**Hand-over after customer visit: drive motor for labelling machines**

The customer builds labelling and packing machines and wants a three-phase brushless DC motor with position sensors. Their present brushed motors need new brushes too often. They will take 20,000 a year.

**Rating:** 48 V, 400 W at 3000 rpm, 1.28 N m continuous, 3.84 N m for up to 3 s. The shaft carries 75 N across it, 20 mm from the mounting face, and 15 N along it either way.

**Fit:**
- The metal machine plate has a 50 H7 bore, 3.5 mm deep, and four M5 tapped holes on a 70 mm circle. The socket screws are driven from the motor's side with a straight key.
- The clamping coupling takes a plain 12 h6 shaft, grips 20 mm of it, and has room for a shaft end up to 35 mm from the plate.
- The bay is 66 mm square and 165 mm deep behind the plate, leads not counted. They must leave at the rear.
- Mass: 2.3 kg at most, because the motor rides on a moving head.

**Drive (theirs, fixed):** six-step, 12 A continuous and 36 A peak, with an overload trip but no temperature input. It reads three 5 V open-collector signals, 120 electrical degrees apart. Power plug MR60, signal plug XHP-5.

**Conditions:** 40 C room, paper dust, IP40. Winding within class B (130 C). 20,000 hours without greasing.

**Running:** labels show every jerk, so cogging must stay below 0.05 N m. Rotor balanced to G6.3.

**Price:** 60 euros ex works. They have a cheaper offer for a motor that cogs.

**Our means:** coil winding, turning, milling, grinding, gear cutting, presswork, assembly and test in house. Regular suppliers cover forgings, castings in several metals, sintered parts, extrusions, plastics and rubber, springs, heat treatment, plating, painting and circuit boards.

---

**What the shaft and the supply ask for**

At 3000 rpm (314 rad/s), 1.28 N m is 402 W. The 75 N side load acts 20 mm outside the mounting face. With bearing centres 3.5 mm and 115.5 mm behind that face, the front bearing carries 75 × 135.5 / 112 = 91 N and the rear one 16 N. The peak of 3.84 N m must pass through every joint from the magnets to the coupling, and its reaction from the core to the plate.

**Torque from length, because the bay is narrow**

A 66 mm bay rules out a short, wide motor. I take a body 60 mm square and make the core long: 84 mm, with a 31 mm bore. Rated torque then needs a shear stress in the air gap of 1.28 / (2π × 0.0155² × 0.084) = 10 kPa, which is reasonable without a fan.

The magnets are 2.5 mm thick NdFeB arcs, eight round the rotor. With 0.9 mm of non-magnetic gap and glue, I estimate 0.85 T in the gap when warm. Each of twelve teeth gathers 8.1 mm of bore into 4.4 mm of steel, so it runs at 8.1 × 0.85 / 4.4 = 1.6 T.

**A round core in an aluminium shell**

The simpler layout is a square stack of sheets clamped bare between two end caps. It would put steel into about 780 mm² of section outside the 55 mm core circle. Over 84 mm that adds 780 × 84 × (7.65 − 2.7) / 10⁶ = 0.32 kg. With a shell I estimate 2.05 kg, so the bare stack comes to about 2.37 kg and breaks the limit.

The shell is extruded 6063-T6, sawn and bored. It is heated to 200 C and dropped over the core. Core limits of 55 +0.05/−0.03 in a seat of 54.9 ±0.01 give 0.06 to 0.16 mm of grip cold. At 100 C the aluminium has outgrown the steel by 0.05 mm. The last 0.01 mm still gives about 1.2 MPa on the core, and with friction of 0.15 that holds some 70 N m. At the tightest fit, the cold shell is stretched to about 0.16 / 55 × 70,000 = 204 MPa, above the 170 MPa yield strength that 6063-T6 guarantees. The core's upper limit must come down to +0.02, and that end of the tolerance is to be tested.

**Coils that a needle can wind**

Each tooth carries its own coil. Overlapping coils would have longer end turns and more copper loss, and this winding is already near its thermal limit. The four coils of a phase lie in parallel, 36 turns each of 0.55 mm wire. In series they would need 9 turns of 1.1 mm wire, which alone fills over half of the 2 mm slot mouth before any needle is round it.

A turn is about 0.19 m long, so a coil has 0.5 ohm, and two phases in series have 0.25 ohm. The loss at 12 A is 36 W cold and nearly 50 W warm. I estimate 37 V of back EMF at 3000 rpm, hence 37 × 12 / 314 = 1.4 N m in the gap. Warm resistance adds 4 V, which leaves 7 V of the 48 for commutation.

The coil ends are soldered to 24 pins in the rear insulator. A ring-shaped board on these pins joins the phases and the star point. Both insulators are moulded in PA6-GF30, and polyester film lines the slots.

**Taking out the cogging without dearer sheets**

Twelve slots and eight poles cog every 15 degrees. With straight magnets I estimate 0.35 N m, seven times the limit. Slanting the stator slots would cure it, but the needle and the liners would have to follow a twist. Instead the rotor is four packs, each turned 3.75 degrees on from the last.

The price decides how. One rotor sheet has four keyways at slightly different angles to the magnets, and each pack uses the next one. That sheet is punched from the waste of the stator's bore, so one progressive die and one strip make both.

Two 4 × 4 × 14 keys, each under the joint of two packs, take the torque. At peak they carry 3.84 / 0.0085 = 452 N on 2 × 10 × 1.5 mm, or 15 MPa. A 0.15 mm stainless sleeve covers the magnets and leaves 0.5 mm to the stator. Brass discs at both ends are there to be drilled for balance.

**Shaft and thrust**

The shaft is C45, ground on its seats. Its weakest loaded section is the 11.7 mm relief behind the output end. There the side load gives 9 MPa in bending and the peak torque 12 MPa in shear. Even with a notch factor of 3 they make 68 MPa together, against some 250 MPa of fatigue strength in C45.

A 6002 bearing sits partly inside the pilot, which keeps the overhang short. A shoulder and a circlip hold its outer ring. The 6000 at the rear slides in its seat under a 40 N wave washer, which takes up the 0.1 mm by which the housing outgrows the shaft. Since 40 N exceeds the 15 N thrust, an inward push does not unseat the rotor. Both bearings are shielded and greased for life.

**Closing the body and leaving room for the key**

Both caps and the rear cover are die cast in A380. At 20,000 a year the dies pay, and the bearing pockets, ribs and posts come with the casting. The pilot, the spigots and the bearing seats are then turned.

Behind the flange, the corners are grooved to a radius of 30.5 mm along the whole body. The M5 heads reach in to 35 − 4.25 = 30.75 mm, so they clear the groove's floor by 0.25 mm, and a straight key runs down the groove from the rear. Where the groove meets the flange, a 0.5 mm root radius would reach 0.25 mm under the edge of the head. The flange is therefore spot-faced under each head, 9 mm across and 0.2 mm deep.

Four M3 × 110 screws pull front cap, shell and rear cap together. At 0.6 N m each gives about 1 kN. The joint then holds about 4000 × 0.15 × 0.028 = 17 N m by friction, against 3.84.

**Telling the drive where the rotor is**

An encoder costs more and the drive cannot read it. Sensors over the rotor's own magnets would save a part. But they would sit among the hot end turns, next to a pack turned 5.6 degrees from the middle, and could not be adjusted once the motor is closed.

So three Hall latches stand round a separate eight-pole ring magnet on the shaft's tail, behind the rear cap. Their board turns 4 degrees each way in its screw slots.

**Leads**

Three AWG 16 phase leads pass through a window in the rear cap. Five AWG 26 signal leads join them, and all eight leave through one grommet in the rear face. A cable tie inside it takes the pull. The plugs go on last, since neither passes the grommet.

**Building it and opening it again**

The core is stacked, lined, wound, soldered and varnished before the hot shell goes on. The rotor is balanced, pressed into the front cap's bearing and guided into the bore. Rear cap and tie screws follow, then the sensor board, which is set against the back EMF on the test stand, and then the cover, the label and the plugs.

Four screws open the cover, and the sensor board can be changed there once the ring magnet is unscrewed, but its timing must then be set again. The front bearing is also bonded to the shaft, so changing it is a job for the factory.

**Check against the brief**

- Bay: met. 60.1 mm over the label, and 147 mm deep over the grommet.
- Mass: met on estimate at 2.05 kg, to be weighed.
- 400 W, 1.28 N m at 3000 rpm from 48 V: to be tested. The voltage margin is thin, so the winding's inductance must be worked out before release.
- 3.84 N m for 3 s: to be tested. I estimate 4.0 N m in the gap at 36 A, but only below full speed: at 3000 rpm, back EMF and warm resistance would take 37 + 12 = 49 V. There it is missed, and the buyer must say whether the peak is needed at that speed. If it is, the core must be longer, with fewer turns of thicker wire.
- Shaft loads: met, by the stresses and the preload above.
- Plate and coupling: met. The pilot is 3 mm high (3.5 allowed), and the shaft ends 31 mm out (35 allowed), with 27.5 mm plain for the 20 mm grip.
- Mounting screws: to be tested with four screws and a straight key. The spot faces leave (9 − 8.5) / 2 = 0.25 mm round the heads, so these sit flat, clear of the root radius.
- Drive signals and plugs: met. The open-collector latches stand 60 degrees apart, or 4 × 60 = 240 electrical, which is 120 the other way; the plugs are MR60 and XHP-5.
- Class B: to be tested at rated load, where I estimate 115 C in the winding. Missed if a full peak follows: 9 × 50 × 3 = 1350 J in 0.18 kg of copper adds some 20 K. Unless the buyer can allow a lighter load before peaks, the core must be longer and the wire thicker. The current density is high, 3 / 0.238 = 12.6 A/mm², and the body's sides shed only about 20 W, so the rating depends on the metal plate. No thermistor is fitted, so only the drive's trip protects the winding; its settings must be checked against the winding's heating.
- IP40: missed as drawn. The doubtful place is between the leads in the grommet: gaps reach 2.45 − 1.3 = 1.15 mm, and a 1 mm wire must not enter. It must be sealed there, then tested.
- 20,000 hours: to be tested. Fatigue is no limit: even at 200 N the front bearing lasts over 100,000 hours. The grease decides, and its life at the bearing's temperature is still to be calculated.
- Cogging below 0.05 N m: to be tested. I estimate under 0.02.
- G6.3: to be tested on each rotor. It allows about 10.8 g mm on 0.54 kg.
- Price: not costed, so the 60 euros stay open until parts and labour are priced. The shared die, the single rotor sheet, the cast caps and the Hall sensors serve it.

design.py (build123d, millimetres) builds the pieces and their assembly, and ends with product, the parts list, where each made piece names the folder of its shop programs. Its other words: bodies: what moves as one, the first standing still; joins: how the copies of a body hold; joints: a tree, each at 0 in the pose drawn; flexible: thin and springy; cables: drawn only; order: each copy with the way it comes from, and how far; show: about six seconds of the product at work; in_place: wound, tied or threaded where it sits; yearly: how many are made in a year; spec: the ratings, loads, sizes and flows of such a product; drives: what moves each axis; tools: tool points with their payload; tolerances: datums, sizes and fits that matter, by piece. Part 1 of 2:

FILE: design.py
"""JK60BLS145 brushless DC motor: 60 mm frame, 48 V, 400 W, 3000 rpm, 12 slots, 8 poles, three Hall sensors.

Each piece is built about the motor's axis, z, which runs from the flange to the rear; y is up.
"""
import math
from functools import cache

from build123d import *


# ---- Frame
FRAME = 60
FRONT_L, SHELL_L, REAR_L, COVER_L = 11, 93, 16, 25
SIDE_W, SHOULDER_R = 40, 3  # a flat side, over its two rounded shoulders
GROOVE_D, GROOVE_R = 61, 2  # floor and root of the corner grooves, which clear an M5 socket head
SCREW_X, SCREW_Y = SIDE_W / 2 - SHOULDER_R, FRAME / 2 - SHOULDER_R  # a screw runs down the middle of a shoulder
NOTCH_W, NOTCH_DEPTH = 6, 4.5  # for the tie screws' heads
COVER_NOTCH_W, COVER_NOTCH_DEPTH = 7, 2.5
SCREW_D, SCREW_CORE, SCREW_CLEAR, SCREW_THREAD = 3, 2.5, 3.4, 12  # M3
TIE_SCREW_L, COVER_SCREW_L = 110, 30
PORT_D = 3.7  # the shell's screw ports, with room for the extrusion's tolerance
LEAD_IN = 0.4  # chamfer of bores, spigots and seats
SPIGOT_L = 1.8
FRONT_REGISTER, REAR_REGISTER, COVER_REGISTER = 54, 57, 55
REGISTER_PLAY = 0.05  # off the turned spigots

# ---- Die castings
STOCK, CORE_STOCK = 0.4, 0.3  # on faces that are turned, and in cored holes
OUTER_DRAFT, INNER_DRAFT, CORE_DRAFT = 0.8, 1.5, 3
CAST_R = 0.8  # inside corners
WEB, RIB_T = 2.5, 2

# ---- Front cap: IEC 60072 style servo flange, pilot 50 h7, four M5 on a 70 circle
FLANGE_T, FLANGE_R, NECK_R = 7.5, 4, 0.5
PILOT_D, PILOT_H = 50, 3
MOUNT_PCD, MOUNT_D = 70, 5.5
SPOT_D, SPOT_DEPTH = 9, 0.2  # spot faces, which cut the neck's root radius away under the M5 heads
POCKET_ID, POCKET_OD, POCKET_RIB = 39, 45, 1.5  # four curved pockets in the pilot's face
POCKET_DEPTH = 4
SHAFT_HOLE = 17
FRONT_BEARING = (15, 32, 9)  # 6002: bore, outside, width
FRONT_BEARING_Z, RELIEF_D, RELIEF = -1, 28, 0.3  # the shoulder touches the outer ring only
SEAT_PLAY, BALL_D = 0.01, 4.76  # the middle of H7; the rear seat has twice this, G7, and lets its ring slide
CIRCLIP_GROOVE, CIRCLIP_SLOT, CIRCLIP_T = 33.7, 1.3, 1.2  # DIN 472 for a 32 bore
FRONT_BOSS_D, FRONT_BOSS_END, FRONT_ROOM_D = 38, 11, 51

# ---- Rear cap and cover
REAR_BEARING = (10, 26, 8)  # 6000
REAR_BOSS_D, REAR_BOSS_START, REAR_BOSS_END, REAR_ROOM_D, TAIL_HOLE = 31.5, 7, 19.5, 55, 14
FRONT_RIB_ANGLE, REAR_RIB_ANGLE, REAR_RIB_TOP = 45, 30, 10.5  # the rear ribs lie behind the terminal pins, and beside the window
WAVE_OD, WAVE_ID, WAVE_T, WAVE_H = 25.6, 21.4, 0.3, 1.4  # 2.7 high when free, so it presses with 40 N
SHIM_OD, SHIM_ID, SHIM_T = 25.9, 19, 0.5  # DIN 988, 19 x 26
REAR_SEAT_DEPTH = 0.5 + REAR_BEARING[2] + WAVE_H + SHIM_T
POST_D, POST_H, POST_R, POST_ANGLES = 5.6, 6, 21, (18, 90, 162)  # under the Hall board
BOARD_SCREW_D, BOARD_SCREW_CORE, BOARD_SCREW_CLEAR, BOARD_SCREW_L = 2.5, 2.05, 2.7, 6  # M2.5
WINDOW_W = 5  # for the phase leads
COVER_WALL, COVER_EDGE_R, COVER_PLAY = 2, 0.8, 0.4
GROMMET_Y, GROMMET_HOLE, GROMMET_BORE, GROMMET_OD, GROMMET_LIP = -17, 10, 6.4, 14, 2  # its 6 bore is stretched over the leads
LABEL_W, LABEL_L, LABEL_T, LABEL_R = 26, 13, 0.1, 2

# ---- Stator
SLOTS, SHEETS, SHEET_T = 12, 168, 0.5
STACK_L, STACK_Z = SHEETS * SHEET_T, 17.5  # a stack one sheet too high still clears the rear spigot
STATOR_OD, STATOR_BORE, SHRINK_FIT = 55, 31, 0.1  # half of it is left at 100 C
STATOR_LIMITS, SHELL_SEAT_LIMITS = [-0.03, 0.05], [-0.01, 0.01]  # on the two diameters of the shrink fit
TOOTH_W, TIP_BACK, SLOT_FLOOR, SLOT_MOUTH, SLOT_R = 4.4, 16.5, 24.85, 2, 0.5
STACK_PIN_R, STACK_PIN_HOLE, PEG_D, PEG_L = 25.8, 1.4, 1.3, 2  # four holes behind the teeth's roots align the sheets and take the insulators' pegs
LINER_T, LINER_LIP = 0.25, 1.15
FRONT_INSULATOR_OD, REAR_INSULATOR_OD, INSULATOR_ID, INSULATOR_T = 53, 53.6, 31.4, 0.8
FENCE_H, FENCE_T, FENCE_W, RING_ID, FRONT_RING_H, REAR_RING_H = 5, 0.9, 6, 50.4, 4.2, 5.5  # walls that keep the end turns
STANDOFF_H, STANDOFF_W = 9, 3  # the connection board stands 2 clear of the highest end turn
LUG_W, LUG_H, LUG_ANGLES = 1.6, 3.2, (0, 90, 180)  # clock the board before it meets the pins
PIN_D, PIN_L, PIN_POINT, PIN_HOLE, PIN_BOSS_D = 1, 10, 0.3, 0.92, 2.3  # terminal pins
PIN_R, PIN_ANGLE = 25.5, 10  # one to each side of a tooth
MOULD_DRAFT = 1
# The winder's needle is 1.6 across; the slot's mouth and the lane between two coils are both 2 wide.
WIRE_D, ENAMEL, WIRE_PITCH, LAYER_TURNS = 0.55, 0.01, 0.6, (13, 11, 8, 4)  # the copper and its coat; 36 turns
CROSSOVERS = (0, 0.4, 0.5, 0.7, 1.1, 1.7, 1.3)  # the rear end turns ride up so far: each layer, and between them the step to the next
WRAP_H, WRAP_BEND = 6.5, 0.6  # where a wire end lies round its pin
SADDLE_R = TOOTH_W / 2 + LINER_T
COIL_OUTER = TIP_BACK + LINER_T + (LAYER_TURNS[0] - 0.5) * WIRE_PITCH  # the outermost turn, from the axis

# ---- Boards
BOARD_T, LEG_OUT = 1.6, 1  # wire ends and legs stand out of the solder side
RING_BOARD_OD, RING_BOARD_ID, COIL_HOLE, PHASE_HOLE = 53.6, 33, 1.3, 1.75
TERMINAL_R, TERMINAL_ANGLES = 21, (225, 255, 285)  # W, V, U, each over a gap between two coils
HALL_BOARD_OD, HALL_BOARD_ID, HALL_BOARD_DROP, BOARD_CORNER_R = 50, 16, 8.5, 1.5
TIMING_SLOT = 3  # the Hall board turns 4 degrees each way under its screws, 16 electrical
HALL_R, HALL_ANGLES = 11.8, (30, 90, 150)  # A, B, C: on 8 poles each is 120 electrical degrees behind the last
HALL_W, HALL_T, HALL_H, HALL_LIFT, HALL_PITCH, HALL_LEG, HALL_HOLE = 4.1, 1.5, 3.1, 2.4, 1.27, 0.4, 0.75  # flat TO-92
HOLDER_WALL, HOLDER_BASE, HOLDER_PLAY = 0.9, 1.2, 0.3
HOLDER_PEGS, HOLDER_PEG_D, HOLDER_PEG_HOLE = (60, 120), 1.5, 1.6
SOCKET_AT, SOCKET_PITCH, SOCKET_HOLE, POLES = (16.5, -2), 2, 0.75, 5  # JST PH, middle of the pin row
SOCKET_W, SOCKET_H, SOCKET_BACK, SOCKET_FRONT, SOCKET_WALL = 11.9, 4.8, 1.35, 6.25, 0.5
PLUG_OUT, PLUG_GRIP = 2, 0.04  # the plug stands out of its socket, and is held by friction

# ---- Rotor
SHAFT_D, SHAFT_OUT, SHAFT_CHAMFER = 12, 31, 0.5  # output 12 h6
CENTRE_D = 2.5  # centre hole
JOURNAL_FIT = 0.005  # k5
GLUE_GROOVE = (3, 0.05)  # width and depth: it carries retaining compound under the front bearing
GROUND_STEPS, RUN_OUT = (0, 1, 3, 5), (1, 0.15)  # output, journals and core seat; width and depth of their reliefs
COLLAR_D, BACK_D, NECK_D = 20, 14, 9  # the collar is the shoulder of the front bearing and of the rotor's stack
CORE_BORE, SLIP_FIT = 17, 0.03  # core and discs slide on in retaining compound
KEY_W, KEY_L, KEY_DEPTH, HUB_DEPTH, KEY_ANGLE = 4, 14, 2.5, 1.8, 90  # DIN 6885 A, two in line, each under two packs
BALANCE_SLOT_L = 22  # an empty keyway between the keys offsets what they stand out of the shaft
DISC_T, DISC_EDGE = 3, 0.3  # the discs are spot-drilled to balance the rotor
POLE_COUNT, PACKS = 8, 4
PACK_SHEETS, PACK_L = SHEETS // PACKS, STACK_L / PACKS
SKEW = 360 / math.lcm(SLOTS, POLE_COUNT) / PACKS  # each pack is turned a quarter of the cogging period on, so that the four cancel
CORE_OD, CORE_RIB_W, CORE_RIB_H = 24.2, 0.9, 0.7  # ribs between the magnets set them and take the torque
MAGNET_T, MAGNET_ARC, MAGNET_EDGE, GLUE_LINE = 2.5, 40, 0.2, 0.1  # the glue line lies under a magnet and between it and the next
MAGNET_L = PACK_L - GLUE_LINE
ROTOR_D, SLEEVE_T = 30, 0.15  # 0.5 of air gap; the sleeve has 0.3 of play over the magnets, for their tolerance and its epoxy
DISC_D = ROTOR_D - 2 * SLEEVE_T - 0.05  # the discs lead the sleeve over the magnets, and centre it
SENSOR_MAGNET, TAIL_FLAT = (6, 18, 5), 2.5  # bore, outside, width; its flat, from the axis, is in line with the keys
TAIL_SCREW_L, TAIL_WASHER = 8, (9, 0.8)  # M3
TAIL_THREAD, TAIL_DRILL, TAIL_CENTRE_D = 8, 10, 3.6  # tapped centre hole

# ---- Leads
PHASE_D, SIGNAL_D, BUNDLE_D = 2.4, 1.3, 6.3  # AWG 16 and AWG 26; the eight, drawn tight by the tie
LEAD_SLEEVE_D, LEAD_SLEEVE_L = 3.4, 8  # over each phase lead, from its joint through the window
TIE_W, TIE_T, TIE_HEAD = 2.5, 1, (5, 3.6, 4.7)
POWER_PLUG, POWER_PITCH = (20, 20, 8), 6  # length, width, height
SIGNAL_PLUG, SIGNAL_PITCH = (7.5, 14.8, 4.2), 2.5
POWER_PLUG_AT, SIGNAL_PLUG_AT = (180, 12), (178, -7)

# ---- Places along the axis, from the flange's face
SHELL_Z = FRONT_L
REAR_Z = SHELL_Z + SHELL_L
COVER_Z = REAR_Z + REAR_L
BODY_L = COVER_Z + COVER_L
STACK_END = STACK_Z + STACK_L
CIRCLIP_Z = FRONT_BEARING_Z + FRONT_BEARING[2]
SHIM_Z = REAR_Z + REAR_BOSS_START + REAR_SEAT_DEPTH - SHIM_T
REAR_BEARING_Z = SHIM_Z - WAVE_H - REAR_BEARING[2]
COLLAR_END = STACK_Z - DISC_T
KEY_Z = [STACK_Z + STACK_L / 4, STACK_END - STACK_L / 4]  # the middle of each key
BALANCE_SLOT_Z = STACK_Z + STACK_L / 2
RING_BOARD_Z = STACK_END + STANDOFF_H
PIN_FLOOR = STANDOFF_H + BOARD_T + LEG_OUT + PIN_POINT - PIN_L  # from the stack's end
HALL_BOARD_Z = COVER_Z + POST_H
HALL_Z = HALL_BOARD_Z + BOARD_T
SENSOR_MAGNET_Z = HALL_Z + 1.4
TAIL_END = SENSOR_MAGNET_Z + SENSOR_MAGNET[2] - 0.3  # short of the magnet's face, so that the screw clamps it
TIE_Z = BODY_L - COVER_WALL - GROMMET_LIP - TIE_HEAD[2] / 2

UP = (Align.CENTER, Align.CENTER, Align.MIN)
DOWN = (Align.CENTER, Align.CENTER, Align.MAX)


def polar(radius, angle):
    return radius * math.cos(math.radians(angle)), radius * math.sin(math.radians(angle))


def turned(point, angle):
    c, s = polar(1, angle)
    return point[0] * c - point[1] * s, point[0] * s + point[1] * c


def lean(height, draft):
    return height * math.tan(math.radians(draft))


def from_rear(z):
    """The plane at z that looks toward the flange."""
    return Plane((0, 0, z), x_dir=(1, 0, 0), z_dir=(0, 0, -1))


def uprights(part):
    """The faces of a fresh extrusion that lie along the axis."""
    return [face for face in part.faces() if abs(face.normal_at().Z) < 0.001]


def root_edges(part):
    """The edges where bosses stand on a part's second level."""
    return [edge for face in part.faces().filter_by(Plane.XY).group_by(Axis.Z)[1] for root in face.inner_wires() for edge in root.edges()]


def rounded(points):
    """A face through corners (x, y) or (x, y, radius)."""
    with BuildSketch(mode=Mode.PRIVATE) as section:
        Polygon(*[p[:2] for p in points], align=None)
        for x, y, radius in (p for p in points if len(p) == 3):
            fillet(section.vertices().sort_by_distance((x, y, 0))[0], radius)
    return section.sketch


def ring(points):
    """The solid that a half section of corners (radius, z) sweeps about the axis."""
    return Solid.revolve((Plane.XZ * rounded(points)).face(), 360, Axis.Z)


TIE_SCREWS = [turned((SCREW_X, SCREW_Y), 90 * k) for k in range(4)]
COVER_SCREWS = [turned((-SCREW_X, SCREW_Y), 90 * k) for k in range(4)]
MOUNT_HOLES = [polar(MOUNT_PCD / 2, 45 + 90 * k) for k in range(4)]
POSTS = [polar(POST_R, angle) for angle in POST_ANGLES]
STACK_PINS = [polar(STACK_PIN_R, 90 * k) for k in range(4)]
TOOTH_ANGLES = [360 / SLOTS * k for k in range(SLOTS)]
SLOT_ANGLES = [angle + 180 / SLOTS for angle in TOOTH_ANGLES]
COIL_PINS = [polar(PIN_R, side * PIN_ANGLE) for side in (-1, 1)]  # start and finish of the coil whose tooth lies along x
PINS = [turned(pin, angle) for angle in TOOTH_ANGLES for pin in COIL_PINS]
PACK_SKEWS = [SKEW * (k - (PACKS - 1) / 2) for k in range(PACKS)]
KEYWAY_ANGLES = [90 * k + skew for k, skew in enumerate(PACK_SKEWS)]  # in the rotor's sheet, under four poles; each pack sits on the next one
TERMINALS = [polar(TERMINAL_R, angle) for angle in TERMINAL_ANGLES]
HALL_LEGS = [[turned((HALL_R, k * HALL_PITCH), angle) for k in (-1, 0, 1)] for angle in HALL_ANGLES]
SOCKET_PINS = [(k - (POLES - 1) / 2) * SOCKET_PITCH for k in range(POLES)]


# ======== Housing

@cache
def frame_outline(wall=0, shoulder=SHOULDER_R):
    """The body's section, or the room that a wall leaves inside it."""
    with BuildSketch(mode=Mode.PRIVATE) as outline:
        Circle(GROOVE_D / 2 - wall)
        Rectangle(FRAME - 2 * wall, FRAME - 2 * wall, mode=Mode.INTERSECT)
        for angle in (0, 90):
            RectangleRounded(FRAME - 2 * wall, SIDE_W - 2 * wall, shoulder, rotation=angle)
        roots = [v for v in outline.vertices() if abs(math.hypot(v.X, v.Y) - GROOVE_D / 2 + wall) < 0.001 and min(abs(v.X), abs(v.Y)) > SIDE_W / 4]
        fillet(roots, GROOVE_R + wall)
    return outline.sketch


@cache
def notch_outlines(width):
    """Four notches for screw heads, open to the sides, as seen from behind the heads."""
    with BuildSketch(mode=Mode.PRIVATE) as notches:
        with PolarLocations(0, 4):
            with Locations((SCREW_X, SCREW_Y + width / 2)):
                SlotCenterToCenter(width, width, rotation=90)
    return notches.sketch


def ribbed_room(mouth, floor, rib_top, rib_angle, inner, outer, wall_draft):
    """The room between a bearing boss and a cap's wall, less four ribs. inner and outer are its radii at the mouth."""
    depth, way = abs(floor - mouth), math.copysign(1, mouth - floor)
    with BuildPart(mode=Mode.PRIVATE) as room:
        add(ring([(inner, mouth), (outer, mouth), (outer - lean(depth, wall_draft), floor), (inner + lean(depth, CORE_DRAFT), floor)]))
        with BuildSketch(Plane.XY.offset(floor) if way > 0 else from_rear(floor)):
            with PolarLocations((inner + outer) / 2, 4, start_angle=way * rib_angle):
                Rectangle(outer - inner + 4, RIB_T + lean(2 * abs(rib_top - floor), CORE_DRAFT))
        extrude(amount=abs(rib_top - floor), taper=CORE_DRAFT, mode=Mode.SUBTRACT)
        corners = [e for e in room.edges() if (e.bounding_box().max.Z if way > 0 else e.bounding_box().min.Z) * way < rib_top * way + 0.01]
        fillet([e for e in corners if abs(e.center().Z - rib_top) > 0.01], CAST_R)
    return room.part


@cache
def front_casting():
    """The front cap as it leaves the die, which parts at the back of the flange."""
    floor, top, neck = POCKET_DEPTH - PILOT_H + WEB, FRONT_L + SPIGOT_L, FRONT_L - FLANGE_T + STOCK
    seat, shoulder, hole = FRONT_BEARING[1] / 2 - CORE_STOCK, FRONT_BEARING_Z + CORE_STOCK, SHAFT_HOLE / 2 - CORE_STOCK
    with BuildPart(mode=Mode.PRIVATE) as casting:
        with Locations((0, 0, FLANGE_T)):  # the neck blends into the back of the flange, and is trimmed to its outline
            Box(2 * FRAME, 2 * FRAME, 1, align=DOWN)
        with BuildSketch(Plane.XY.offset(FLANGE_T)):
            add(frame_outline())
        extrude(amount=neck, taper=CORE_DRAFT)
        fillet(root_edges(casting), NECK_R)
        with BuildSketch(Plane.XY.offset(FLANGE_T)):
            RectangleRounded(FRAME, FRAME, FLANGE_R)
        extrude(amount=neck, taper=CORE_DRAFT, mode=Mode.INTERSECT)
        with BuildSketch(from_rear(FLANGE_T)):  # flange
            RectangleRounded(FRAME, FRAME, FLANGE_R)
        extrude(amount=FLANGE_T + STOCK, taper=INNER_DRAFT)
        with BuildSketch(from_rear(0)):  # pilot
            Circle(PILOT_D / 2 + STOCK + lean(PILOT_H, CORE_DRAFT))
        extrude(amount=PILOT_H, taper=CORE_DRAFT)
        fillet(root_edges(casting), CAST_R)
        with BuildSketch(Plane.XY.offset(FRONT_L)):  # spigot
            Circle(FRONT_REGISTER / 2 + STOCK)
        extrude(amount=SPIGOT_L, taper=CORE_DRAFT)
        add(ribbed_room(top, floor, FRONT_L - 2, FRONT_RIB_ANGLE, FRONT_BOSS_D / 2, FRONT_ROOM_D / 2, CORE_DRAFT), mode=Mode.SUBTRACT)
        add(ring([(0, top), (FRONT_BOSS_D / 2 + 1, top), (FRONT_BOSS_D / 2 + 1, FRONT_BOSS_END), (seat, FRONT_BOSS_END),
                  (seat - lean(FRONT_BOSS_END - shoulder, 2), shoulder, CAST_R), (hole, shoulder),
                  (hole - lean(PILOT_H, CORE_DRAFT), -PILOT_H), (0, -PILOT_H)]), mode=Mode.SUBTRACT)  # the bearing seat's core
        with BuildPart(mode=Mode.PRIVATE) as pocket:
            with BuildSketch(Plane.XY.offset(-PILOT_H)) as mouth:
                Circle(POCKET_OD / 2)
                Circle(POCKET_ID / 2, mode=Mode.SUBTRACT)
                with Locations((POCKET_RIB / 2, POCKET_RIB / 2)):
                    Rectangle(PILOT_D, PILOT_D, align=(Align.MIN, Align.MIN), mode=Mode.INTERSECT)
                fillet(mouth.vertices(), 1.2)
            extrude(amount=POCKET_DEPTH)
            draft(uprights(pocket), Plane.XY.offset(-PILOT_H), 5)
            fillet(pocket.edges().group_by(Axis.Z)[-1], 0.6)
        with PolarLocations(0, 4):
            add(pocket.part, mode=Mode.SUBTRACT)
        with BuildSketch(Plane.XY.offset(-STOCK)):
            add(notch_outlines(NOTCH_W + lean(2 * NOTCH_DEPTH, 2)))
        extrude(amount=NOTCH_DEPTH + STOCK, taper=2, mode=Mode.SUBTRACT)
        with BuildSketch(Plane.XY.offset(-STOCK)):  # cores for the mounting holes
            with Locations(*MOUNT_HOLES):
                Circle(MOUNT_D / 2 - CORE_STOCK)
        extrude(amount=FLANGE_T + STOCK, taper=CORE_DRAFT, mode=Mode.SUBTRACT)
    return casting.part


# Turned contours, as (radius, z), in the order that the tool follows them
PILOT_CONTOUR = [(PILOT_D / 2 - 0.01 - LEAD_IN, -PILOT_H), (PILOT_D / 2 - 0.01, LEAD_IN - PILOT_H), (PILOT_D / 2 - 0.01, 0), (FRAME * 0.72, 0)]


def spigot_contour(register, face, way):
    r, end = (register - REGISTER_PLAY) / 2, face + way * SPIGOT_L
    return [(r - LEAD_IN, end), (r, end - way * LEAD_IN), (r, face), (FRAME * 0.6, face)]


def front_seat_contour():
    r, relief = (FRONT_BEARING[1] + SEAT_PLAY) / 2, FRONT_BEARING_Z - RELIEF
    return [(r + LEAD_IN, FRONT_BOSS_END), (r, FRONT_BOSS_END - LEAD_IN), (r, FRONT_BEARING_Z), (RELIEF_D / 2, FRONT_BEARING_Z),
            (RELIEF_D / 2 - RELIEF, relief), (SHAFT_HOLE / 2, relief), (SHAFT_HOLE / 2, -PILOT_H)]


def rear_seat_contour():
    r, floor = (REAR_BEARING[1] + 2 * SEAT_PLAY) / 2, REAR_BOSS_START + REAR_SEAT_DEPTH
    return [(r + LEAD_IN, REAR_BOSS_START), (r, REAR_BOSS_START + LEAD_IN), (r, floor), (TAIL_HOLE / 2, floor), (TAIL_HOLE / 2, REAR_BOSS_END)]


def outside(contour):
    """What a turning tool takes off along a contour."""
    return ring([*contour, (contour[-1][0], contour[0][1])])


def inside(contour):
    """What a boring bar takes out along a contour."""
    return ring([(0, contour[0][1]), *contour, (0, contour[-1][1])])


def make_front_cap():
    with BuildPart() as cap:
        add(front_casting())
        add(outside(PILOT_CONTOUR), mode=Mode.SUBTRACT)
        add(outside(spigot_contour(FRONT_REGISTER, FRONT_L, 1)), mode=Mode.SUBTRACT)
        add(inside(front_seat_contour()), mode=Mode.SUBTRACT)
        with Locations((0, 0, CIRCLIP_Z)):
            Cylinder(CIRCLIP_GROOVE / 2, CIRCLIP_SLOT, align=UP, mode=Mode.SUBTRACT)
        with Locations(*MOUNT_HOLES):
            Hole(MOUNT_D / 2)
        with Locations(*[(x, y, FLANGE_T - SPOT_DEPTH) for x, y in MOUNT_HOLES]):
            Cylinder(SPOT_D / 2, FRONT_L - FLANGE_T, align=UP, mode=Mode.SUBTRACT)
        with Locations(*TIE_SCREWS):
            Hole(SCREW_CLEAR / 2)
    return cap.part


def shell_contour():
    """The shell's bore, from the rear: register, stator seat with its shoulder, front register."""
    register, seat, front = REAR_REGISTER / 2, (STATOR_OD - SHRINK_FIT) / 2, FRONT_REGISTER / 2
    step, shoulder = STACK_END - SHELL_Z, STACK_Z - SHELL_Z
    return [(register + LEAD_IN, SHELL_L), (register, SHELL_L - LEAD_IN), (register, step), (seat + LEAD_IN, step), (seat, step - LEAD_IN),
            (seat, shoulder), (front, shoulder), (front, LEAD_IN), (front + LEAD_IN, 0)]


def make_shell():
    with BuildPart() as shell:
        with BuildSketch():
            add(frame_outline())
            with Locations(*TIE_SCREWS, *COVER_SCREWS):  # ports in all eight shoulders, so that a sawn length is bored from either end
                Circle(PORT_D / 2, mode=Mode.SUBTRACT)
        extrude(amount=SHELL_L)
        add(inside(shell_contour()), mode=Mode.SUBTRACT)
    return shell.part


@cache
def rear_casting():
    """The rear cap as it leaves the die, which parts at the face toward the shell."""
    web, floor = REAR_L - WEB, REAR_BOSS_START + REAR_SEAT_DEPTH - CORE_STOCK
    seat, hole, rim = REAR_BEARING[1] / 2 - CORE_STOCK, TAIL_HOLE / 2 - CORE_STOCK, (COVER_REGISTER - COVER_PLAY) / 2
    with BuildPart(mode=Mode.PRIVATE) as casting:
        with BuildSketch(Plane.XY.offset(-STOCK)):
            add(frame_outline())
        extrude(amount=REAR_L + STOCK, taper=OUTER_DRAFT)
        with BuildSketch(Plane.XY.offset(REAR_L)):  # back of the bearing pocket
            Circle(REAR_BOSS_D / 2)
        extrude(amount=REAR_BOSS_END - REAR_L, taper=CORE_DRAFT)
        with BuildSketch(Plane.XY.offset(REAR_L)):  # posts for the Hall board
            with Locations(*POSTS):
                Circle(POST_D / 2 + lean(POST_H, CORE_DRAFT))
        extrude(amount=POST_H, taper=CORE_DRAFT)
        fillet(root_edges(casting), CAST_R)
        add(ring([(rim, REAR_L), (rim - 0.1, REAR_L + SPIGOT_L - LEAD_IN), (rim - 0.1 - LEAD_IN, REAR_L + SPIGOT_L),
                  (rim - RIB_T + 0.2, REAR_L + SPIGOT_L), (rim - RIB_T, REAR_L)]))  # rim that centres the cover
        with BuildSketch(from_rear(0)):  # spigot
            Circle(REAR_REGISTER / 2 + STOCK)
        extrude(amount=SPIGOT_L, taper=CORE_DRAFT)
        add(ribbed_room(-SPIGOT_L, web, REAR_RIB_TOP, REAR_RIB_ANGLE, REAR_BOSS_D / 2 - 0.5, REAR_ROOM_D / 2, INNER_DRAFT), mode=Mode.SUBTRACT)
        add(ring([(0, -SPIGOT_L), (REAR_BOSS_D / 2 + 1, -SPIGOT_L), (REAR_BOSS_D / 2 + 0.8, REAR_BOSS_START), (seat, REAR_BOSS_START),
                  (seat - lean(REAR_SEAT_DEPTH, 2), floor, CAST_R), (hole, floor), (hole - lean(WEB, CORE_DRAFT), REAR_BOSS_END), (0, REAR_BOSS_END)]),
            mode=Mode.SUBTRACT)  # room for the connection board, and the bearing seat's core
        with BuildSketch(Plane.XY.offset(web)):  # window for the phase leads
            with BuildLine(mode=Mode.PRIVATE):
                middle = CenterArc((0, 0), TERMINAL_R, TERMINAL_ANGLES[0], TERMINAL_ANGLES[-1] - TERMINAL_ANGLES[0])
            SlotArc(middle, WINDOW_W)
        extrude(amount=WEB, taper=5, mode=Mode.SUBTRACT)
    return casting.part


def make_rear_cap():
    with BuildPart() as cap:
        add(rear_casting())
        add(outside(spigot_contour(REAR_REGISTER, 0, -1)), mode=Mode.SUBTRACT)
        add(inside(rear_seat_contour()), mode=Mode.SUBTRACT)
        with Locations(*TIE_SCREWS, *COVER_SCREWS):
            Hole(SCREW_CORE / 2)
        with Locations(*TIE_SCREWS):
            Cylinder(SCREW_D / 2, SCREW_THREAD, align=UP, mode=Mode.SUBTRACT)
        with Locations(*[(x, y, REAR_L) for x, y in COVER_SCREWS]):
            Hole(SCREW_D / 2, SCREW_THREAD)
        with Locations(*[(x, y, REAR_L + POST_H) for x, y in POSTS]):
            Hole(BOARD_SCREW_CORE / 2)
            Hole(BOARD_SCREW_D / 2, POST_H)
    return cap.part


@cache
def cover_casting():
    """The cover as it leaves the die, which parts at its rim."""
    with BuildPart(mode=Mode.PRIVATE) as casting:
        with BuildSketch():
            add(frame_outline())
        extrude(amount=COVER_L, taper=OUTER_DRAFT)
        fillet(casting.faces().sort_by(Axis.Z)[-1].edges(), COVER_EDGE_R)
        with BuildPart(mode=Mode.SUBTRACT) as room:  # an even wall, thickened to a boss behind each screw
            with BuildSketch() as mouth:
                add(frame_outline(COVER_WALL, 2))
                with Locations(*COVER_SCREWS):
                    Circle(math.hypot(SCREW_X, SCREW_Y) - COVER_REGISTER / 2, mode=Mode.SUBTRACT)
                fillet([v for v in mouth.vertices() if min(math.dist((v.X, v.Y), p) for p in COVER_SCREWS) < 4.5], 2)
            extrude(amount=COVER_L - COVER_WALL)
            draft(uprights(room), Plane.XY, 1.3)
            fillet(room.faces().sort_by(Axis.Z)[-1].edges(), CAST_R)
        with BuildSketch(from_rear(COVER_L)):
            add(notch_outlines(COVER_NOTCH_W))
        extrude(amount=COVER_NOTCH_DEPTH, taper=CORE_DRAFT, mode=Mode.SUBTRACT)
        for plane, places in ((Plane.XY, COVER_SCREWS), (from_rear(COVER_L - COVER_NOTCH_DEPTH), TIE_SCREWS)):  # cores that lead the drill from both ends
            with BuildSketch(plane):
                with Locations(*places):
                    Circle(SCREW_CLEAR / 2 - 0.1)
            extrude(amount=3 * SCREW_CLEAR - 0.6, taper=2, mode=Mode.SUBTRACT)
        with BuildSketch(Plane.XY.offset(COVER_L - COVER_WALL)):  # for the grommet
            with Locations((0, GROMMET_Y)):
                Circle(GROMMET_HOLE / 2 + lean(COVER_WALL, CORE_DRAFT))
        extrude(amount=COVER_WALL, taper=CORE_DRAFT, mode=Mode.SUBTRACT)
    return casting.part


def make_rear_cover():
    with BuildPart() as cover:
        add(cover_casting())
        with Locations(*COVER_SCREWS):
            Hole(SCREW_CLEAR / 2)
    return cover.part


def make_label():
    with BuildPart() as label:
        with BuildSketch():
            RectangleRounded(LABEL_W, LABEL_L, LABEL_R)
        extrude(amount=LABEL_T)
    return label.part


# ======== Stator

def slot_side(inset=0, lip=None):
    """Corners of the side of a slot that lies along x, from the mouth to the floor; inset moves them into the slot."""
    half = 180 / SLOTS
    c, s = polar(1, half)
    flank, back = TOOTH_W / 2 + inset, TIP_BACK + inset
    mouth = (back * s - SLOT_MOUTH / 2) / c if lip is None else TOOTH_W / 2 + lip
    floor = (SLOT_FLOOR - inset - flank * s) / c
    return [turned((back, mouth), -half), (*turned((back, flank), -half), SLOT_R - inset), (*turned((floor, flank), -half), SLOT_R - inset)]


def both_sides(side):
    return side + [(p[0], -p[1], *p[2:]) for p in reversed(side)]


SLOT_CORNERS = both_sides([(STATOR_BORE / 2 - 1, -SLOT_MOUTH / 2), *slot_side()])


def make_stator_lamination():
    with BuildPart() as sheet:
        with BuildSketch():
            Circle(STATOR_OD / 2)
            Circle(STATOR_BORE / 2, mode=Mode.SUBTRACT)
            with PolarLocations(0, SLOTS, start_angle=SLOT_ANGLES[0]):
                add(rounded(SLOT_CORNERS), mode=Mode.SUBTRACT)
            with Locations(*STACK_PINS):
                Circle(STACK_PIN_HOLE / 2, mode=Mode.SUBTRACT)
        extrude(amount=SHEET_T)
    return sheet.part


def make_slot_liner():
    with BuildPart() as liner:  # it reaches through both insulators
        with BuildSketch():
            add(rounded(both_sides(slot_side(0, LINER_LIP)) + both_sides(slot_side(LINER_T, LINER_LIP))[::-1]))
        extrude(amount=STACK_L + 2 * INSULATOR_T)
    return liner.part


def insulator(outer_d, ring_h):
    """A plate of the lamination's shape, with a saddle and a fence on each tooth, a ring round the coils and four pegs."""
    ring_r = RING_ID / 2
    with BuildPart(mode=Mode.PRIVATE) as part:
        with BuildSketch():
            Circle(outer_d / 2)
            Circle(INSULATOR_ID / 2, mode=Mode.SUBTRACT)
            with PolarLocations(0, SLOTS, start_angle=SLOT_ANGLES[0]):
                add(rounded(SLOT_CORNERS), mode=Mode.SUBTRACT)
        extrude(amount=INSULATOR_T)
        add(ring([(ring_r, INSULATOR_T), (outer_d / 2, INSULATOR_T), (outer_d / 2 - lean(ring_h, MOULD_DRAFT), ring_h), (ring_r + lean(ring_h, MOULD_DRAFT), ring_h)]))
        with BuildPart(mode=Mode.PRIVATE) as tooth:
            with BuildSketch(Plane.XY.offset(INSULATOR_T)):
                with Locations((INSULATOR_ID / 2, 0)):
                    Rectangle(FENCE_T + lean(2 * FENCE_H, MOULD_DRAFT), FENCE_W, align=(Align.MIN, Align.CENTER))
            extrude(amount=FENCE_H - INSULATOR_T, taper=MOULD_DRAFT)
            with BuildSketch(Plane.YZ.offset(INSULATOR_ID / 2 + FENCE_T / 2)):
                with Locations((0, INSULATOR_T)):
                    Circle(SADDLE_R)
                    Rectangle(2 * SADDLE_R, SADDLE_R, align=(Align.CENTER, Align.MAX), mode=Mode.SUBTRACT)
            extrude(amount=ring_r - INSULATOR_ID / 2)
        with PolarLocations(0, SLOTS):
            add(tooth.part)
        with Locations(*STACK_PINS):
            Cone(PEG_D / 2 - 0.15, PEG_D / 2, PEG_L, align=DOWN)
    return part.part


def make_front_insulator():
    with BuildPart() as part:
        add(insulator(FRONT_INSULATOR_OD, FRONT_RING_H))
    return part.part


def make_rear_insulator():
    outer = REAR_INSULATOR_OD / 2
    with BuildPart() as part:
        add(insulator(REAR_INSULATOR_OD, REAR_RING_H))
        with Locations(*[(x, y, INSULATOR_T) for x, y in PINS]):  # a boss for each terminal pin
            Cone(PIN_BOSS_D / 2, PIN_BOSS_D / 2 - lean(REAR_RING_H - INSULATOR_T, MOULD_DRAFT), REAR_RING_H - INSULATOR_T, align=UP)
        with Locations(*[(x, y, REAR_RING_H) for x, y in PINS]):
            Hole(PIN_HOLE / 2, REAR_RING_H - PIN_FLOOR)
        with BuildSketch(Plane.XY.offset(REAR_RING_H)):  # four standoffs carry the connection board
            with PolarLocations((RING_ID / 2 + outer) / 2, 4):
                Rectangle(outer - RING_ID / 2 - 0.3, STANDOFF_W)
        extrude(amount=STANDOFF_H - REAR_RING_H, taper=MOULD_DRAFT)
        with BuildSketch(Plane.XY.offset(STANDOFF_H)):  # lugs in its notches
            for angle in LUG_ANGLES:
                with Locations(polar((RING_ID / 2 + outer) / 2, angle)):
                    Rectangle(FENCE_T + 0.1, LUG_W, rotation=angle)
        extrude(amount=LUG_H, taper=MOULD_DRAFT)
    return part.part


def make_terminal_pin():
    with BuildPart() as pin:
        Cylinder(PIN_D / 2, PIN_L, align=UP)
        chamfer(pin.edges().filter_by(GeomType.CIRCLE), PIN_POINT)
    return pin.part


def coil_runs():
    """The wire's straight runs through the two slots, in the order that they are wound, as (x, y, z at the start, z at the end).
    The layers run in and out in turn, each in the grooves of the one below; the upper ones leave the outermost place to the wire's start."""
    places = []
    for layer, count in enumerate(LAYER_TURNS):
        y = SADDLE_R + WIRE_PITCH * (0.5 + layer * math.cos(math.radians(30)))
        row = [COIL_OUTER - WIRE_PITCH * (k + min(layer, 1) + layer % 2 / 2) for k in range(count)]
        places += [(x, side * y, layer) for x in (row[::-1] if layer % 2 else row) for side in (-1, 1)]
    turns = [STACK_L + INSULATOR_T + CROSSOVERS[a[2] + b[2]] if a[1] > 0 else -INSULATOR_T for a, b in zip(places, places[1:])]
    ends = [STACK_L + WRAP_H - WRAP_BEND]
    levels = ends + turns + ends
    return [(x, y, levels[k], levels[k + 1]) for k, (x, y, _) in enumerate(places)]


def wrap(end, pin):
    """A wire end's way from the top of its run: a bend toward the pin, a straight, and round the pin; as the points after each, and the radius."""
    radius, (x, y) = (PIN_D + WIRE_D) / 2 + ENAMEL, end
    reach = math.sqrt(math.dist(end, pin) ** 2 - radius ** 2)
    heading = math.degrees(math.atan2(pin[1] - y, pin[0] - x) - math.atan2(radius, reach))
    way = [(WRAP_BEND, 0), (reach, 0), (reach, 2 * radius)]
    return [Vector(x, y, STACK_L + WRAP_H) + Vector(turned(point, heading)) for point in way], radius


def make_coil():
    runs = coil_runs()
    with BuildPart() as coil:
        with BuildLine() as wire:
            for (x, y, start, end), after in zip(runs, [*runs[1:], None]):
                run = Line((x, y, start), (x, y, end))
                if after:
                    TangentArc((x, y, end), after[:3], tangent=run % 1)
            for run, pin in zip((runs[0], runs[-1]), COIL_PINS):
                (bent, touch, tip), _ = wrap(run[:2], pin)
                TangentArc((*run[:2], runs[0][2]), bent, tangent=(0, 0, 1))
                lead_out = Line(bent, touch)
                TangentArc(touch, tip, tangent=lead_out % 1)
        path = wire.wire()
        with BuildSketch(Plane(path @ 0, z_dir=path % 0)):
            Circle(WIRE_D / 2 + ENAMEL)
        sweep(path=path)
    return coil.part


@cache
def ring_board_outline():
    with BuildSketch(mode=Mode.PRIVATE) as outline:
        Circle(RING_BOARD_OD / 2)
        for angle in LUG_ANGLES:
            with Locations(polar(RING_BOARD_OD / 2, angle)):
                RectangleRounded(3.2, LUG_W + 0.3, 0.5, rotation=angle, mode=Mode.SUBTRACT)
        Circle(RING_BOARD_ID / 2, mode=Mode.SUBTRACT)
    return outline.sketch


def make_connection_board():
    with BuildPart() as board:
        with BuildSketch():
            add(ring_board_outline())
        extrude(amount=BOARD_T)
        with Locations(*PINS):
            Hole(COIL_HOLE / 2)
        with Locations(*TERMINALS):
            Hole(PHASE_HOLE / 2)
    return board.part


# ======== Rotor

def shaft_steps():
    """Diameter and end of each step, from the output end on; the shaft's origin is at the flange's face."""
    return [(SHAFT_D - 0.005, FRONT_BEARING_Z - 1), (FRONT_BEARING[0] + JOURNAL_FIT, CIRCLIP_Z), (COLLAR_D, COLLAR_END), (CORE_BORE - SLIP_FIT, STACK_END + DISC_T + 1),
            (BACK_D, REAR_BEARING_Z), (REAR_BEARING[0] + JOURNAL_FIT, REAR_BEARING_Z + REAR_BEARING[2] + 0.5),
            (NECK_D, SENSOR_MAGNET_Z), (SENSOR_MAGNET[0] - SLIP_FIT, TAIL_END)]


def shaft_contour(steps):
    """The half section of these steps, with a chamfer on each end that a part is pressed over."""
    start, points = -SHAFT_OUT, []
    sizes = [0, *(d for d, _ in steps), 0]
    for k, (d, end) in enumerate(steps):
        r = d / 2
        before, after = (SHAFT_CHAMFER if not other else LEAD_IN if d - other > 1.5 else LEAD_IN / 2 * (d > other) for other in (sizes[k], sizes[k + 2]))
        points += [(r - before, start), (r, start + before)] if before else [(r, start)]
        points += [(r, end - after), (r - after, end)] if after else [(r, end)]
        start = end
    return points


def shaft_reliefs():
    """The grinding wheel's run-out where a ground step meets its shoulder, as (diameter, z at its front edge)."""
    steps = shaft_steps()
    return [(steps[k][0] - 2 * RUN_OUT[1], steps[k][1] - RUN_OUT[0] if steps[k][1] <= STACK_Z else steps[k - 1][1]) for k in GROUND_STEPS]


GLUE_GROOVE_Z = FRONT_BEARING_Z + (FRONT_BEARING[2] - GLUE_GROOVE[0]) / 2  # its front edge
KEY_FLOOR = (CORE_BORE - SLIP_FIT) / 2 - KEY_DEPTH  # from the axis
FLAT_Z = SENSOR_MAGNET_Z - 0.5  # the flat runs past the magnet's shoulder


def make_shaft():
    slope = math.tan(math.radians(30))  # of the centre holes
    with BuildPart() as shaft:
        with BuildSketch(Plane.XZ):
            Polygon((0, CENTRE_D / 2 / slope - SHAFT_OUT), (CENTRE_D / 2, -SHAFT_OUT), *shaft_contour(shaft_steps()),
                    (TAIL_CENTRE_D / 2, TAIL_END), (0, TAIL_END - TAIL_CENTRE_D / 2 / slope), align=None)
            with Locations(*[(d / 2, z) for d, z in shaft_reliefs()]):
                Rectangle(1, RUN_OUT[0], align=(Align.MIN, Align.MIN), mode=Mode.SUBTRACT)
            with Locations((FRONT_BEARING[0] / 2 - GLUE_GROOVE[1], GLUE_GROOVE_Z)):
                Rectangle(1, GLUE_GROOVE[0], align=(Align.MIN, Align.MIN), mode=Mode.SUBTRACT)
        revolve(axis=Axis.Z)
        with Locations((0, 0, TAIL_END)):  # for the sensor magnet's screw
            Hole(SCREW_CORE / 2, TAIL_DRILL)
            Hole(SCREW_D / 2, TAIL_THREAD)
        with BuildSketch(Plane.YZ.offset(KEY_FLOOR)):  # keyways and balance slot
            with Locations(*[(0, z) for z in KEY_Z]):
                SlotOverall(KEY_L, KEY_W, rotation=90)
            with Locations((0, BALANCE_SLOT_Z)):
                SlotOverall(BALANCE_SLOT_L, KEY_W, rotation=90)
        extrude(amount=KEY_DEPTH, mode=Mode.SUBTRACT)
        with Locations((TAIL_FLAT, 0, FLAT_Z)):
            Box(NECK_D, NECK_D, TAIL_END - FLAT_Z, align=(Align.MIN, Align.CENTER, Align.MIN), mode=Mode.SUBTRACT)
    return shaft.part


def make_key():
    with BuildPart() as key:
        with BuildSketch():
            SlotOverall(KEY_L, KEY_W)
        extrude(amount=KEY_W)
        chamfer(key.faces().filter_by(Plane.XY).edges(), 0.2)
    return key.part


def make_rotor_lamination():
    with BuildPart() as sheet:
        with BuildSketch():
            Circle(CORE_OD / 2)
            with PolarLocations(CORE_OD / 2, POLE_COUNT, start_angle=180 / POLE_COUNT):
                RectangleRounded(2 * CORE_RIB_H, CORE_RIB_W, 0.3)
            Circle(CORE_BORE / 2, mode=Mode.SUBTRACT)
            for angle in KEYWAY_ANGLES:
                with Locations(polar(CORE_BORE / 2, angle)):
                    RectangleRounded(2 * HUB_DEPTH, KEY_W + SLIP_FIT, 0.3, rotation=angle, mode=Mode.SUBTRACT)
        extrude(amount=SHEET_T)
    return sheet.part


def make_magnet():
    with BuildPart() as magnet:
        with BuildSketch(Plane.XZ.rotated((0, 0, -MAGNET_ARC / 2))):
            with Locations((CORE_OD / 2 + GLUE_LINE, 0)):
                Rectangle(MAGNET_T, MAGNET_L, align=(Align.MIN, Align.MIN))
        revolve(axis=Axis.Z, revolution_arc=MAGNET_ARC)
        chamfer(magnet.edges(), MAGNET_EDGE)
    return magnet.part


def make_balance_disc():
    with BuildPart() as disc:
        Cylinder(DISC_D / 2, DISC_T, align=UP)
        Hole(CORE_BORE / 2)
        chamfer(disc.edges().filter_by(GeomType.CIRCLE), DISC_EDGE)
    return disc.part


def make_rotor_sleeve():
    with BuildPart() as sleeve:
        Cylinder(ROTOR_D / 2, STACK_L + 2 * DISC_T, align=UP)
        Hole(ROTOR_D / 2 - SLEEVE_T)
    return sleeve.part


def make_sensor_magnet():
    bore, d, width = SENSOR_MAGNET
    with BuildPart() as magnet:
        Cylinder(d / 2, width, align=UP)
        with BuildSketch():  # a D bore
            Circle(bore / 2)
            with Locations((TAIL_FLAT + SLIP_FIT / 2, 0)):
                Rectangle(bore, bore, align=(Align.MIN, Align.CENTER), mode=Mode.SUBTRACT)
        extrude(amount=width, mode=Mode.SUBTRACT)
        chamfer(magnet.faces().filter_by(Plane.XY).edges(), MAGNET_EDGE)
    return magnet.part


# ======== Hall sensors

@cache
def hall_board_outline():
    with BuildSketch(mode=Mode.PRIVATE) as outline:
        Circle(HALL_BOARD_OD / 2)
        with Locations((0, -HALL_BOARD_DROP)):
            Rectangle(HALL_BOARD_OD, HALL_BOARD_OD, align=(Align.CENTER, Align.MAX), mode=Mode.SUBTRACT)
        with Locations((0, -HALL_BOARD_DROP)):
            SlotCenterToCenter(2 * HALL_BOARD_DROP, HALL_BOARD_ID, rotation=90, mode=Mode.SUBTRACT)
        fillet(outline.vertices().group_by(Axis.Y)[0], BOARD_CORNER_R)
    return outline.sketch


def make_hall_board():
    with BuildPart() as board:
        with BuildSketch():
            add(hall_board_outline())
        extrude(amount=BOARD_T)
        with BuildSketch():  # slots, to trim the timing
            for xy, angle in zip(POSTS, POST_ANGLES):
                with Locations(xy):
                    SlotCenterToCenter(TIMING_SLOT, BOARD_SCREW_CLEAR, rotation=angle + 90)
        extrude(amount=BOARD_T, mode=Mode.SUBTRACT)
        with Locations(*[polar(HALL_R, angle) for angle in HOLDER_PEGS]):
            Hole(HOLDER_PEG_HOLE / 2)
        with Locations(*[leg for legs in HALL_LEGS for leg in legs]):
            Hole(HALL_HOLE / 2)
        with Locations(*[(SOCKET_AT[0] + x, SOCKET_AT[1]) for x in SOCKET_PINS]):
            Hole(SOCKET_HOLE / 2)
    return board.part


def make_sensor_holder():
    height, pocket_t, pocket_w = HALL_LIFT + HALL_H, HALL_T + HOLDER_PLAY, HALL_W + HOLDER_PLAY
    towers = [Location((*polar(HALL_R, angle), 0), (0, 0, angle)) for angle in HALL_ANGLES]
    with BuildPart() as holder:
        with BuildSketch():  # a curved strip ties the three towers
            with BuildLine(mode=Mode.PRIVATE):
                middle = CenterArc((0, 0), HALL_R, HALL_ANGLES[0], HALL_ANGLES[-1] - HALL_ANGLES[0])
            SlotArc(middle, pocket_t + HOLDER_WALL)
        extrude(amount=HOLDER_BASE)
        with BuildPart(mode=Mode.PRIVATE) as tower:
            with BuildSketch():
                RectangleRounded(pocket_t + 2 * HOLDER_WALL, pocket_w + 2 * HOLDER_WALL, 0.6)
            extrude(amount=height)
            draft(uprights(tower), Plane.XY.offset(height), MOULD_DRAFT)
        with Locations(*towers):
            add(tower.part)
        with BuildSketch(Plane.XY.offset(height)):  # each sensor stands on its pocket's floor
            with Locations(*towers):
                Rectangle(pocket_t, pocket_w)
        extrude(amount=-HALL_H, taper=MOULD_DRAFT, mode=Mode.SUBTRACT)
        with BuildSketch(Plane.XY.offset(HALL_LIFT)):  # slots for the legs
            with Locations(*towers):
                Rectangle(1.2, 2 * HALL_PITCH + 1)
        extrude(amount=-HALL_LIFT, taper=MOULD_DRAFT, mode=Mode.SUBTRACT)
        with Locations(*[polar(HALL_R, angle) for angle in HOLDER_PEGS]):
            Cone(HOLDER_PEG_D / 2 - 0.1, HOLDER_PEG_D / 2, BOARD_T, align=DOWN)
    return holder.part


def make_hall_sensor():
    with BuildPart() as sensor:
        with Locations((0, 0, HALL_LIFT)):
            Box(HALL_T, HALL_W, HALL_H, align=UP)
        chamfer(sensor.edges().filter_by(Axis.Z).group_by(Axis.X)[0], 0.6)  # the sensing face
        with Locations((0, 0, HALL_LIFT)):
            with GridLocations(0, HALL_PITCH, 1, 3):
                Box(HALL_LEG, HALL_LEG, HALL_LIFT + BOARD_T + LEG_OUT, align=DOWN)
    return sensor.part


def make_hall_socket():
    with BuildPart() as socket:  # JST S5B-PH-K, mouth toward -y
        with Locations((0, SOCKET_BACK, 0)):
            Box(SOCKET_W, SOCKET_BACK + SOCKET_FRONT, SOCKET_H, align=(Align.CENTER, Align.MAX, Align.MIN))
        with Locations((0, -SOCKET_BACK, SOCKET_WALL)):
            Box(SOCKET_W - 2 * SOCKET_WALL, SOCKET_FRONT, SOCKET_H - 2 * SOCKET_WALL, align=(Align.CENTER, Align.MAX, Align.MIN), mode=Mode.SUBTRACT)
            Box(2 * SOCKET_PITCH, SOCKET_FRONT, SOCKET_H, align=(Align.CENTER, Align.MAX, Align.MIN), mode=Mode.SUBTRACT)  # keyway
        with Locations(*[(x, 0) for x in SOCKET_PINS]):
            Box(0.5, 0.5, BOARD_T + LEG_OUT, align=DOWN)
    return socket.part


def make_hall_plug():
    with BuildPart() as plug:  # JST PHR-5, as mated
        with Locations((0, -SOCKET_BACK, SOCKET_WALL)):
            Box(SOCKET_W - 2 * SOCKET_WALL + PLUG_GRIP, SOCKET_FRONT - SOCKET_BACK + PLUG_OUT, SOCKET_H - 2 * SOCKET_WALL, align=(Align.CENTER, Align.MAX, Align.MIN))
            Box(2 * SOCKET_PITCH - 0.2, SOCKET_FRONT - SOCKET_BACK + PLUG_OUT, SOCKET_H - SOCKET_WALL, align=(Align.CENTER, Align.MAX, Align.MIN))  # key
    return plug.part


# ======== Standard parts

def inner_ring(bearing, d):
    bore, outer, width = bearing
    with BuildPart() as part:
        Cylinder(d / 2, width, align=UP)
        Hole(bore / 2)
        chamfer(part.edges().filter_by(GeomType.CIRCLE).group_by(SortBy.RADIUS)[0], 0.3)
        with Locations((0, 0, width / 2)):
            Torus((bore + outer) / 4, BALL_D / 2 + 0.02, mode=Mode.SUBTRACT)  # raceway
    return part.part


def outer_ring(bearing, d):
    """The outer ring with its row of balls and two shields, which reach in to the diameter d."""
    bore, outer, width = bearing
    race = (bore + outer) / 4 + BALL_D * 0.33
    with BuildPart() as part:
        Cylinder(outer / 2, width, align=UP)
        chamfer(part.edges().filter_by(GeomType.CIRCLE), 0.3)
        Hole(race)
        with Locations((0, 0, 0.5), (0, 0, width - 0.5)):
            Cylinder(race, 0.4)
        Hole(d / 2)
        with Locations((0, 0, width / 2)):
            Torus((bore + outer) / 4, BALL_D / 2)
    return part.part


def make_front_inner_ring():
    return inner_ring(FRONT_BEARING, 20.4)


def make_front_outer_ring():
    return outer_ring(FRONT_BEARING, 21)


def make_rear_inner_ring():
    return inner_ring(REAR_BEARING, 15.1)


def make_rear_outer_ring():
    return outer_ring(REAR_BEARING, 15.7)

def make_circlip():
    outer, back, lug, hole, gap = CIRCLIP_GROOVE / 2, 3.2, 5.4, 2.5, 6.6  # DIN 472
    reach, across = outer - lug + hole, gap / 2 + hole
    turn = math.asin(across / reach)
    with BuildPart() as clip:
        with BuildSketch() as flat:
            Circle(outer + back)
            with Locations((0, -0.2 * back)):
                Circle(outer - 0.8 * back, mode=Mode.SUBTRACT)  # it thins toward its lugs
            with Locations(Location((0, 0, 0), (0, 0, math.degrees(turn)))):
                with Locations((-gap / 4, -outer)):
                    Rectangle(2 * hole + gap / 2, 2 * lug)
            mirror(about=Plane.YZ)
            Circle(outer, mode=Mode.INTERSECT)
            Rectangle(gap, 2 * outer, align=(Align.CENTER, Align.MAX), mode=Mode.SUBTRACT)
            fillet(flat.vertices(), 0.2 * back)
            with Locations(*[(side * across, -reach * math.cos(turn)) for side in (-1, 1)]):
                Circle(hole / 2, mode=Mode.SUBTRACT)  # for the pliers
        extrude(amount=CIRCLIP_T)
    return clip.part


def make_wave_washer():
    wave = (WAVE_H - WAVE_T) / 2
    rims = [Edge.make_spline([(*polar(d / 2, a), wave + polar(wave, 3 * a)[0]) for a in range(0, 360, 10)], periodic=True) for d in (WAVE_ID, WAVE_OD)]
    with BuildPart() as washer:
        extrude(Face.make_surface_from_curves(*rims), amount=WAVE_T, dir=(0, 0, 1))
    return washer.part


def make_shim():
    with BuildPart() as shim:
        Cylinder(SHIM_OD / 2, SHIM_T, align=UP)
        Hole(SHIM_ID / 2)
    return shim.part


def pan_screw(d, length, head_d, head_h):
    """ISO 7045, with a cross recess."""
    with BuildPart() as screw:
        Cylinder(head_d / 2, head_h, align=UP)
        fillet(screw.edges().group_by(Axis.Z)[-1], head_h / 2)
        Cylinder(d / 2, length, align=DOWN)
        chamfer(screw.edges().group_by(Axis.Z)[0], 0.12 * d)
        for angle in (0, 90):
            with BuildSketch(Plane.XZ.rotated((0, 0, angle))):
                Polygon((-d / 2, head_h), (-d / 6, head_h / 4), (d / 6, head_h / 4), (d / 2, head_h), align=None)
            extrude(amount=d / 9, both=True, mode=Mode.SUBTRACT)
    return screw.part


def make_tie_screw():
    return pan_screw(SCREW_D, TIE_SCREW_L, 5.6, 2.4)


def make_cover_screw():
    return pan_screw(SCREW_D, COVER_SCREW_L, 5.6, 2.4)


def make_board_screw():
    return pan_screw(BOARD_SCREW_D, BOARD_SCREW_L, 5, 2.1)


def make_tail_screw():
    d, t = TAIL_WASHER
    with BuildPart() as screw:  # with its captive washer
        with Locations((0, 0, t)):
            add(pan_screw(SCREW_D, TAIL_SCREW_L, 5.6, 2.4))
        Cylinder(d / 2, t, align=UP)
    return screw.part


def make_grommet():
    with BuildPart() as grommet:
        with Locations((0, 0, GROMMET_LIP / 2), (0, 0, -COVER_WALL - GROMMET_LIP / 2)):
            Cylinder(GROMMET_OD / 2, GROMMET_LIP)
        fillet(grommet.edges().filter_by(GeomType.CIRCLE), 0.4 * GROMMET_LIP)
        Cylinder(GROMMET_HOLE / 2, COVER_WALL, align=DOWN)
        Hole(GROMMET_BORE / 2)
    return grommet.part


def make_lead_sleeve():
    with BuildPart() as sleeve:
        Cylinder(LEAD_SLEEVE_D / 2, LEAD_SLEEVE_L, align=UP)
        Hole(PHASE_D / 2 + 0.05)
    return sleeve.part


def make_cable_tie():
    with BuildPart() as tie:
        Cylinder(BUNDLE_D / 2 + TIE_T, TIE_W)
        with Locations((-BUNDLE_D / 2, 0, 0)):
            Box(TIE_HEAD[1], TIE_HEAD[0], TIE_HEAD[2], align=(Align.MAX, Align.CENTER, Align.CENTER))
        fillet(tie.edges().filter_by(Axis.Z).group_by(Axis.X)[0], TIE_T)
        Hole(BUNDLE_D / 2)
    return tie.part


def make_power_plug():
    length, width, height = POWER_PLUG
    with BuildPart() as plug:  # the leads enter at x = 0; two clipped corners key it
        with BuildSketch(Plane.YZ) as section:
            Rectangle(width, height, align=(Align.CENTER, Align.MIN))
            chamfer(section.vertices().group_by(Axis.X)[0], 2.5)
            fillet(section.vertices().group_by(Axis.X)[-1], 1)
        extrude(amount=length)
        with Locations(Plane.YZ.offset(length)):
            with Locations(*[(k * POWER_PITCH, height / 2) for k in (-1, 0, 1)]):
                Hole(1.75, 8)
    return plug.part


def make_signal_plug():
    length, width, height = SIGNAL_PLUG
    with BuildPart() as plug:  # JST XHP-5: the leads enter at x = 0; two ribs key it
        Box(length, width, height, align=(Align.MIN, Align.CENTER, Align.MIN))
        with Locations(*[(0, side * 2 * SIGNAL_PITCH, height) for side in (-1, 1)]):
            Box(length, 1, 0.8, align=(Align.MIN, Align.CENTER, Align.MIN))
        with Locations(*[(length, k * SIGNAL_PITCH, height / 2) for k in range(-2, 3)]):
            Box(4, 1, 1, align=(Align.MAX, Align.CENTER, Align.CENTER), mode=Mode.SUBTRACT)
    return plug.part


# ======== The motor, lying on a flat side with its shaft toward -x

MOTOR = Plane((0, 0, FRAME / 2), x_dir=(0, 1, 0), z_dir=(1, 0, 0)).location


def at(z, xy=(0, 0), angle=0, flip=False):
    return MOTOR * Pos(*xy, z) * Rot(0, 0, angle) * Rot(180 if flip else 0, 0, 0)


def place(z, xy):
    """A point of the motor, in the product's frame."""
    return [z, xy[0], FRAME / 2 + xy[1]]


POLE_ANGLES = [360 / POLE_COUNT * k for k in range(POLE_COUNT)]
PACK_ANGLES = [KEY_ANGLE - angle for angle in KEYWAY_ANGLES]

if __name__ == "__main__":
    stator_sheet, rotor_sheet, liner, coil, magnet = make_stator_lamination(), make_rotor_lamination(), make_slot_liner(), make_coil(), make_magnet()
    disc, hall, tie_screw, cover_screw, board_screw = make_balance_disc(), make_hall_sensor(), make_tie_screw(), make_cover_screw(), make_board_screw()
    lead_sleeve, terminal_pin, key = make_lead_sleeve(), make_terminal_pin(), make_key()
    assembly = Compound(children=[
        at(0) * make_front_cap(),  # Front cap-1
        at(SHELL_Z) * make_shell(),  # Shell-1
        at(REAR_Z) * make_rear_cap(),  # Rear cap-1
        at(COVER_Z) * make_rear_cover(),  # Rear cover-1
        *[at(NOTCH_DEPTH, xy, flip=True) * tie_screw for xy in TIE_SCREWS],  # Tie screw
        *[at(BODY_L - COVER_NOTCH_DEPTH, xy) * cover_screw for xy in COVER_SCREWS],  # Cover screw
        Location((SHELL_Z + SHELL_L / 2, 0, FRAME), (0, 0, 90)) * make_label(),  # Label-1
        *[at(STACK_Z + k * SHEET_T) * stator_sheet for k in range(SHEETS)],  # Stator lamination
        *[at(STACK_Z - INSULATOR_T, angle=angle) * liner for angle in SLOT_ANGLES],  # Slot liner
        at(STACK_Z, flip=True) * make_front_insulator(),  # Front insulator-1
        at(STACK_END) * make_rear_insulator(),  # Rear insulator-1
        *[at(STACK_END + PIN_FLOOR, xy) * terminal_pin for xy in PINS],  # Terminal pin
        *[at(STACK_Z, angle=angle) * coil for angle in TOOTH_ANGLES],  # Coil
        at(RING_BOARD_Z) * make_connection_board(),  # Connection board-1
        *[at(RING_BOARD_Z + BOARD_T, xy) * lead_sleeve for xy in TERMINALS],  # Lead sleeve
        at(0, angle=KEY_ANGLE) * make_shaft(),  # Shaft-1
        *[at(z, polar(KEY_FLOOR, KEY_ANGLE), KEY_ANGLE) * Rot(0, 90, 0) * key for z in KEY_Z],  # Key
        *[at(STACK_Z + k * SHEET_T, angle=PACK_ANGLES[k // PACK_SHEETS]) * rotor_sheet for k in range(SHEETS)],  # Rotor lamination
        *[at(STACK_Z + k * PACK_L + GLUE_LINE / 2, angle=KEY_ANGLE - skew + angle) * magnet for k, skew in enumerate(PACK_SKEWS) for angle in POLE_ANGLES],  # Magnet
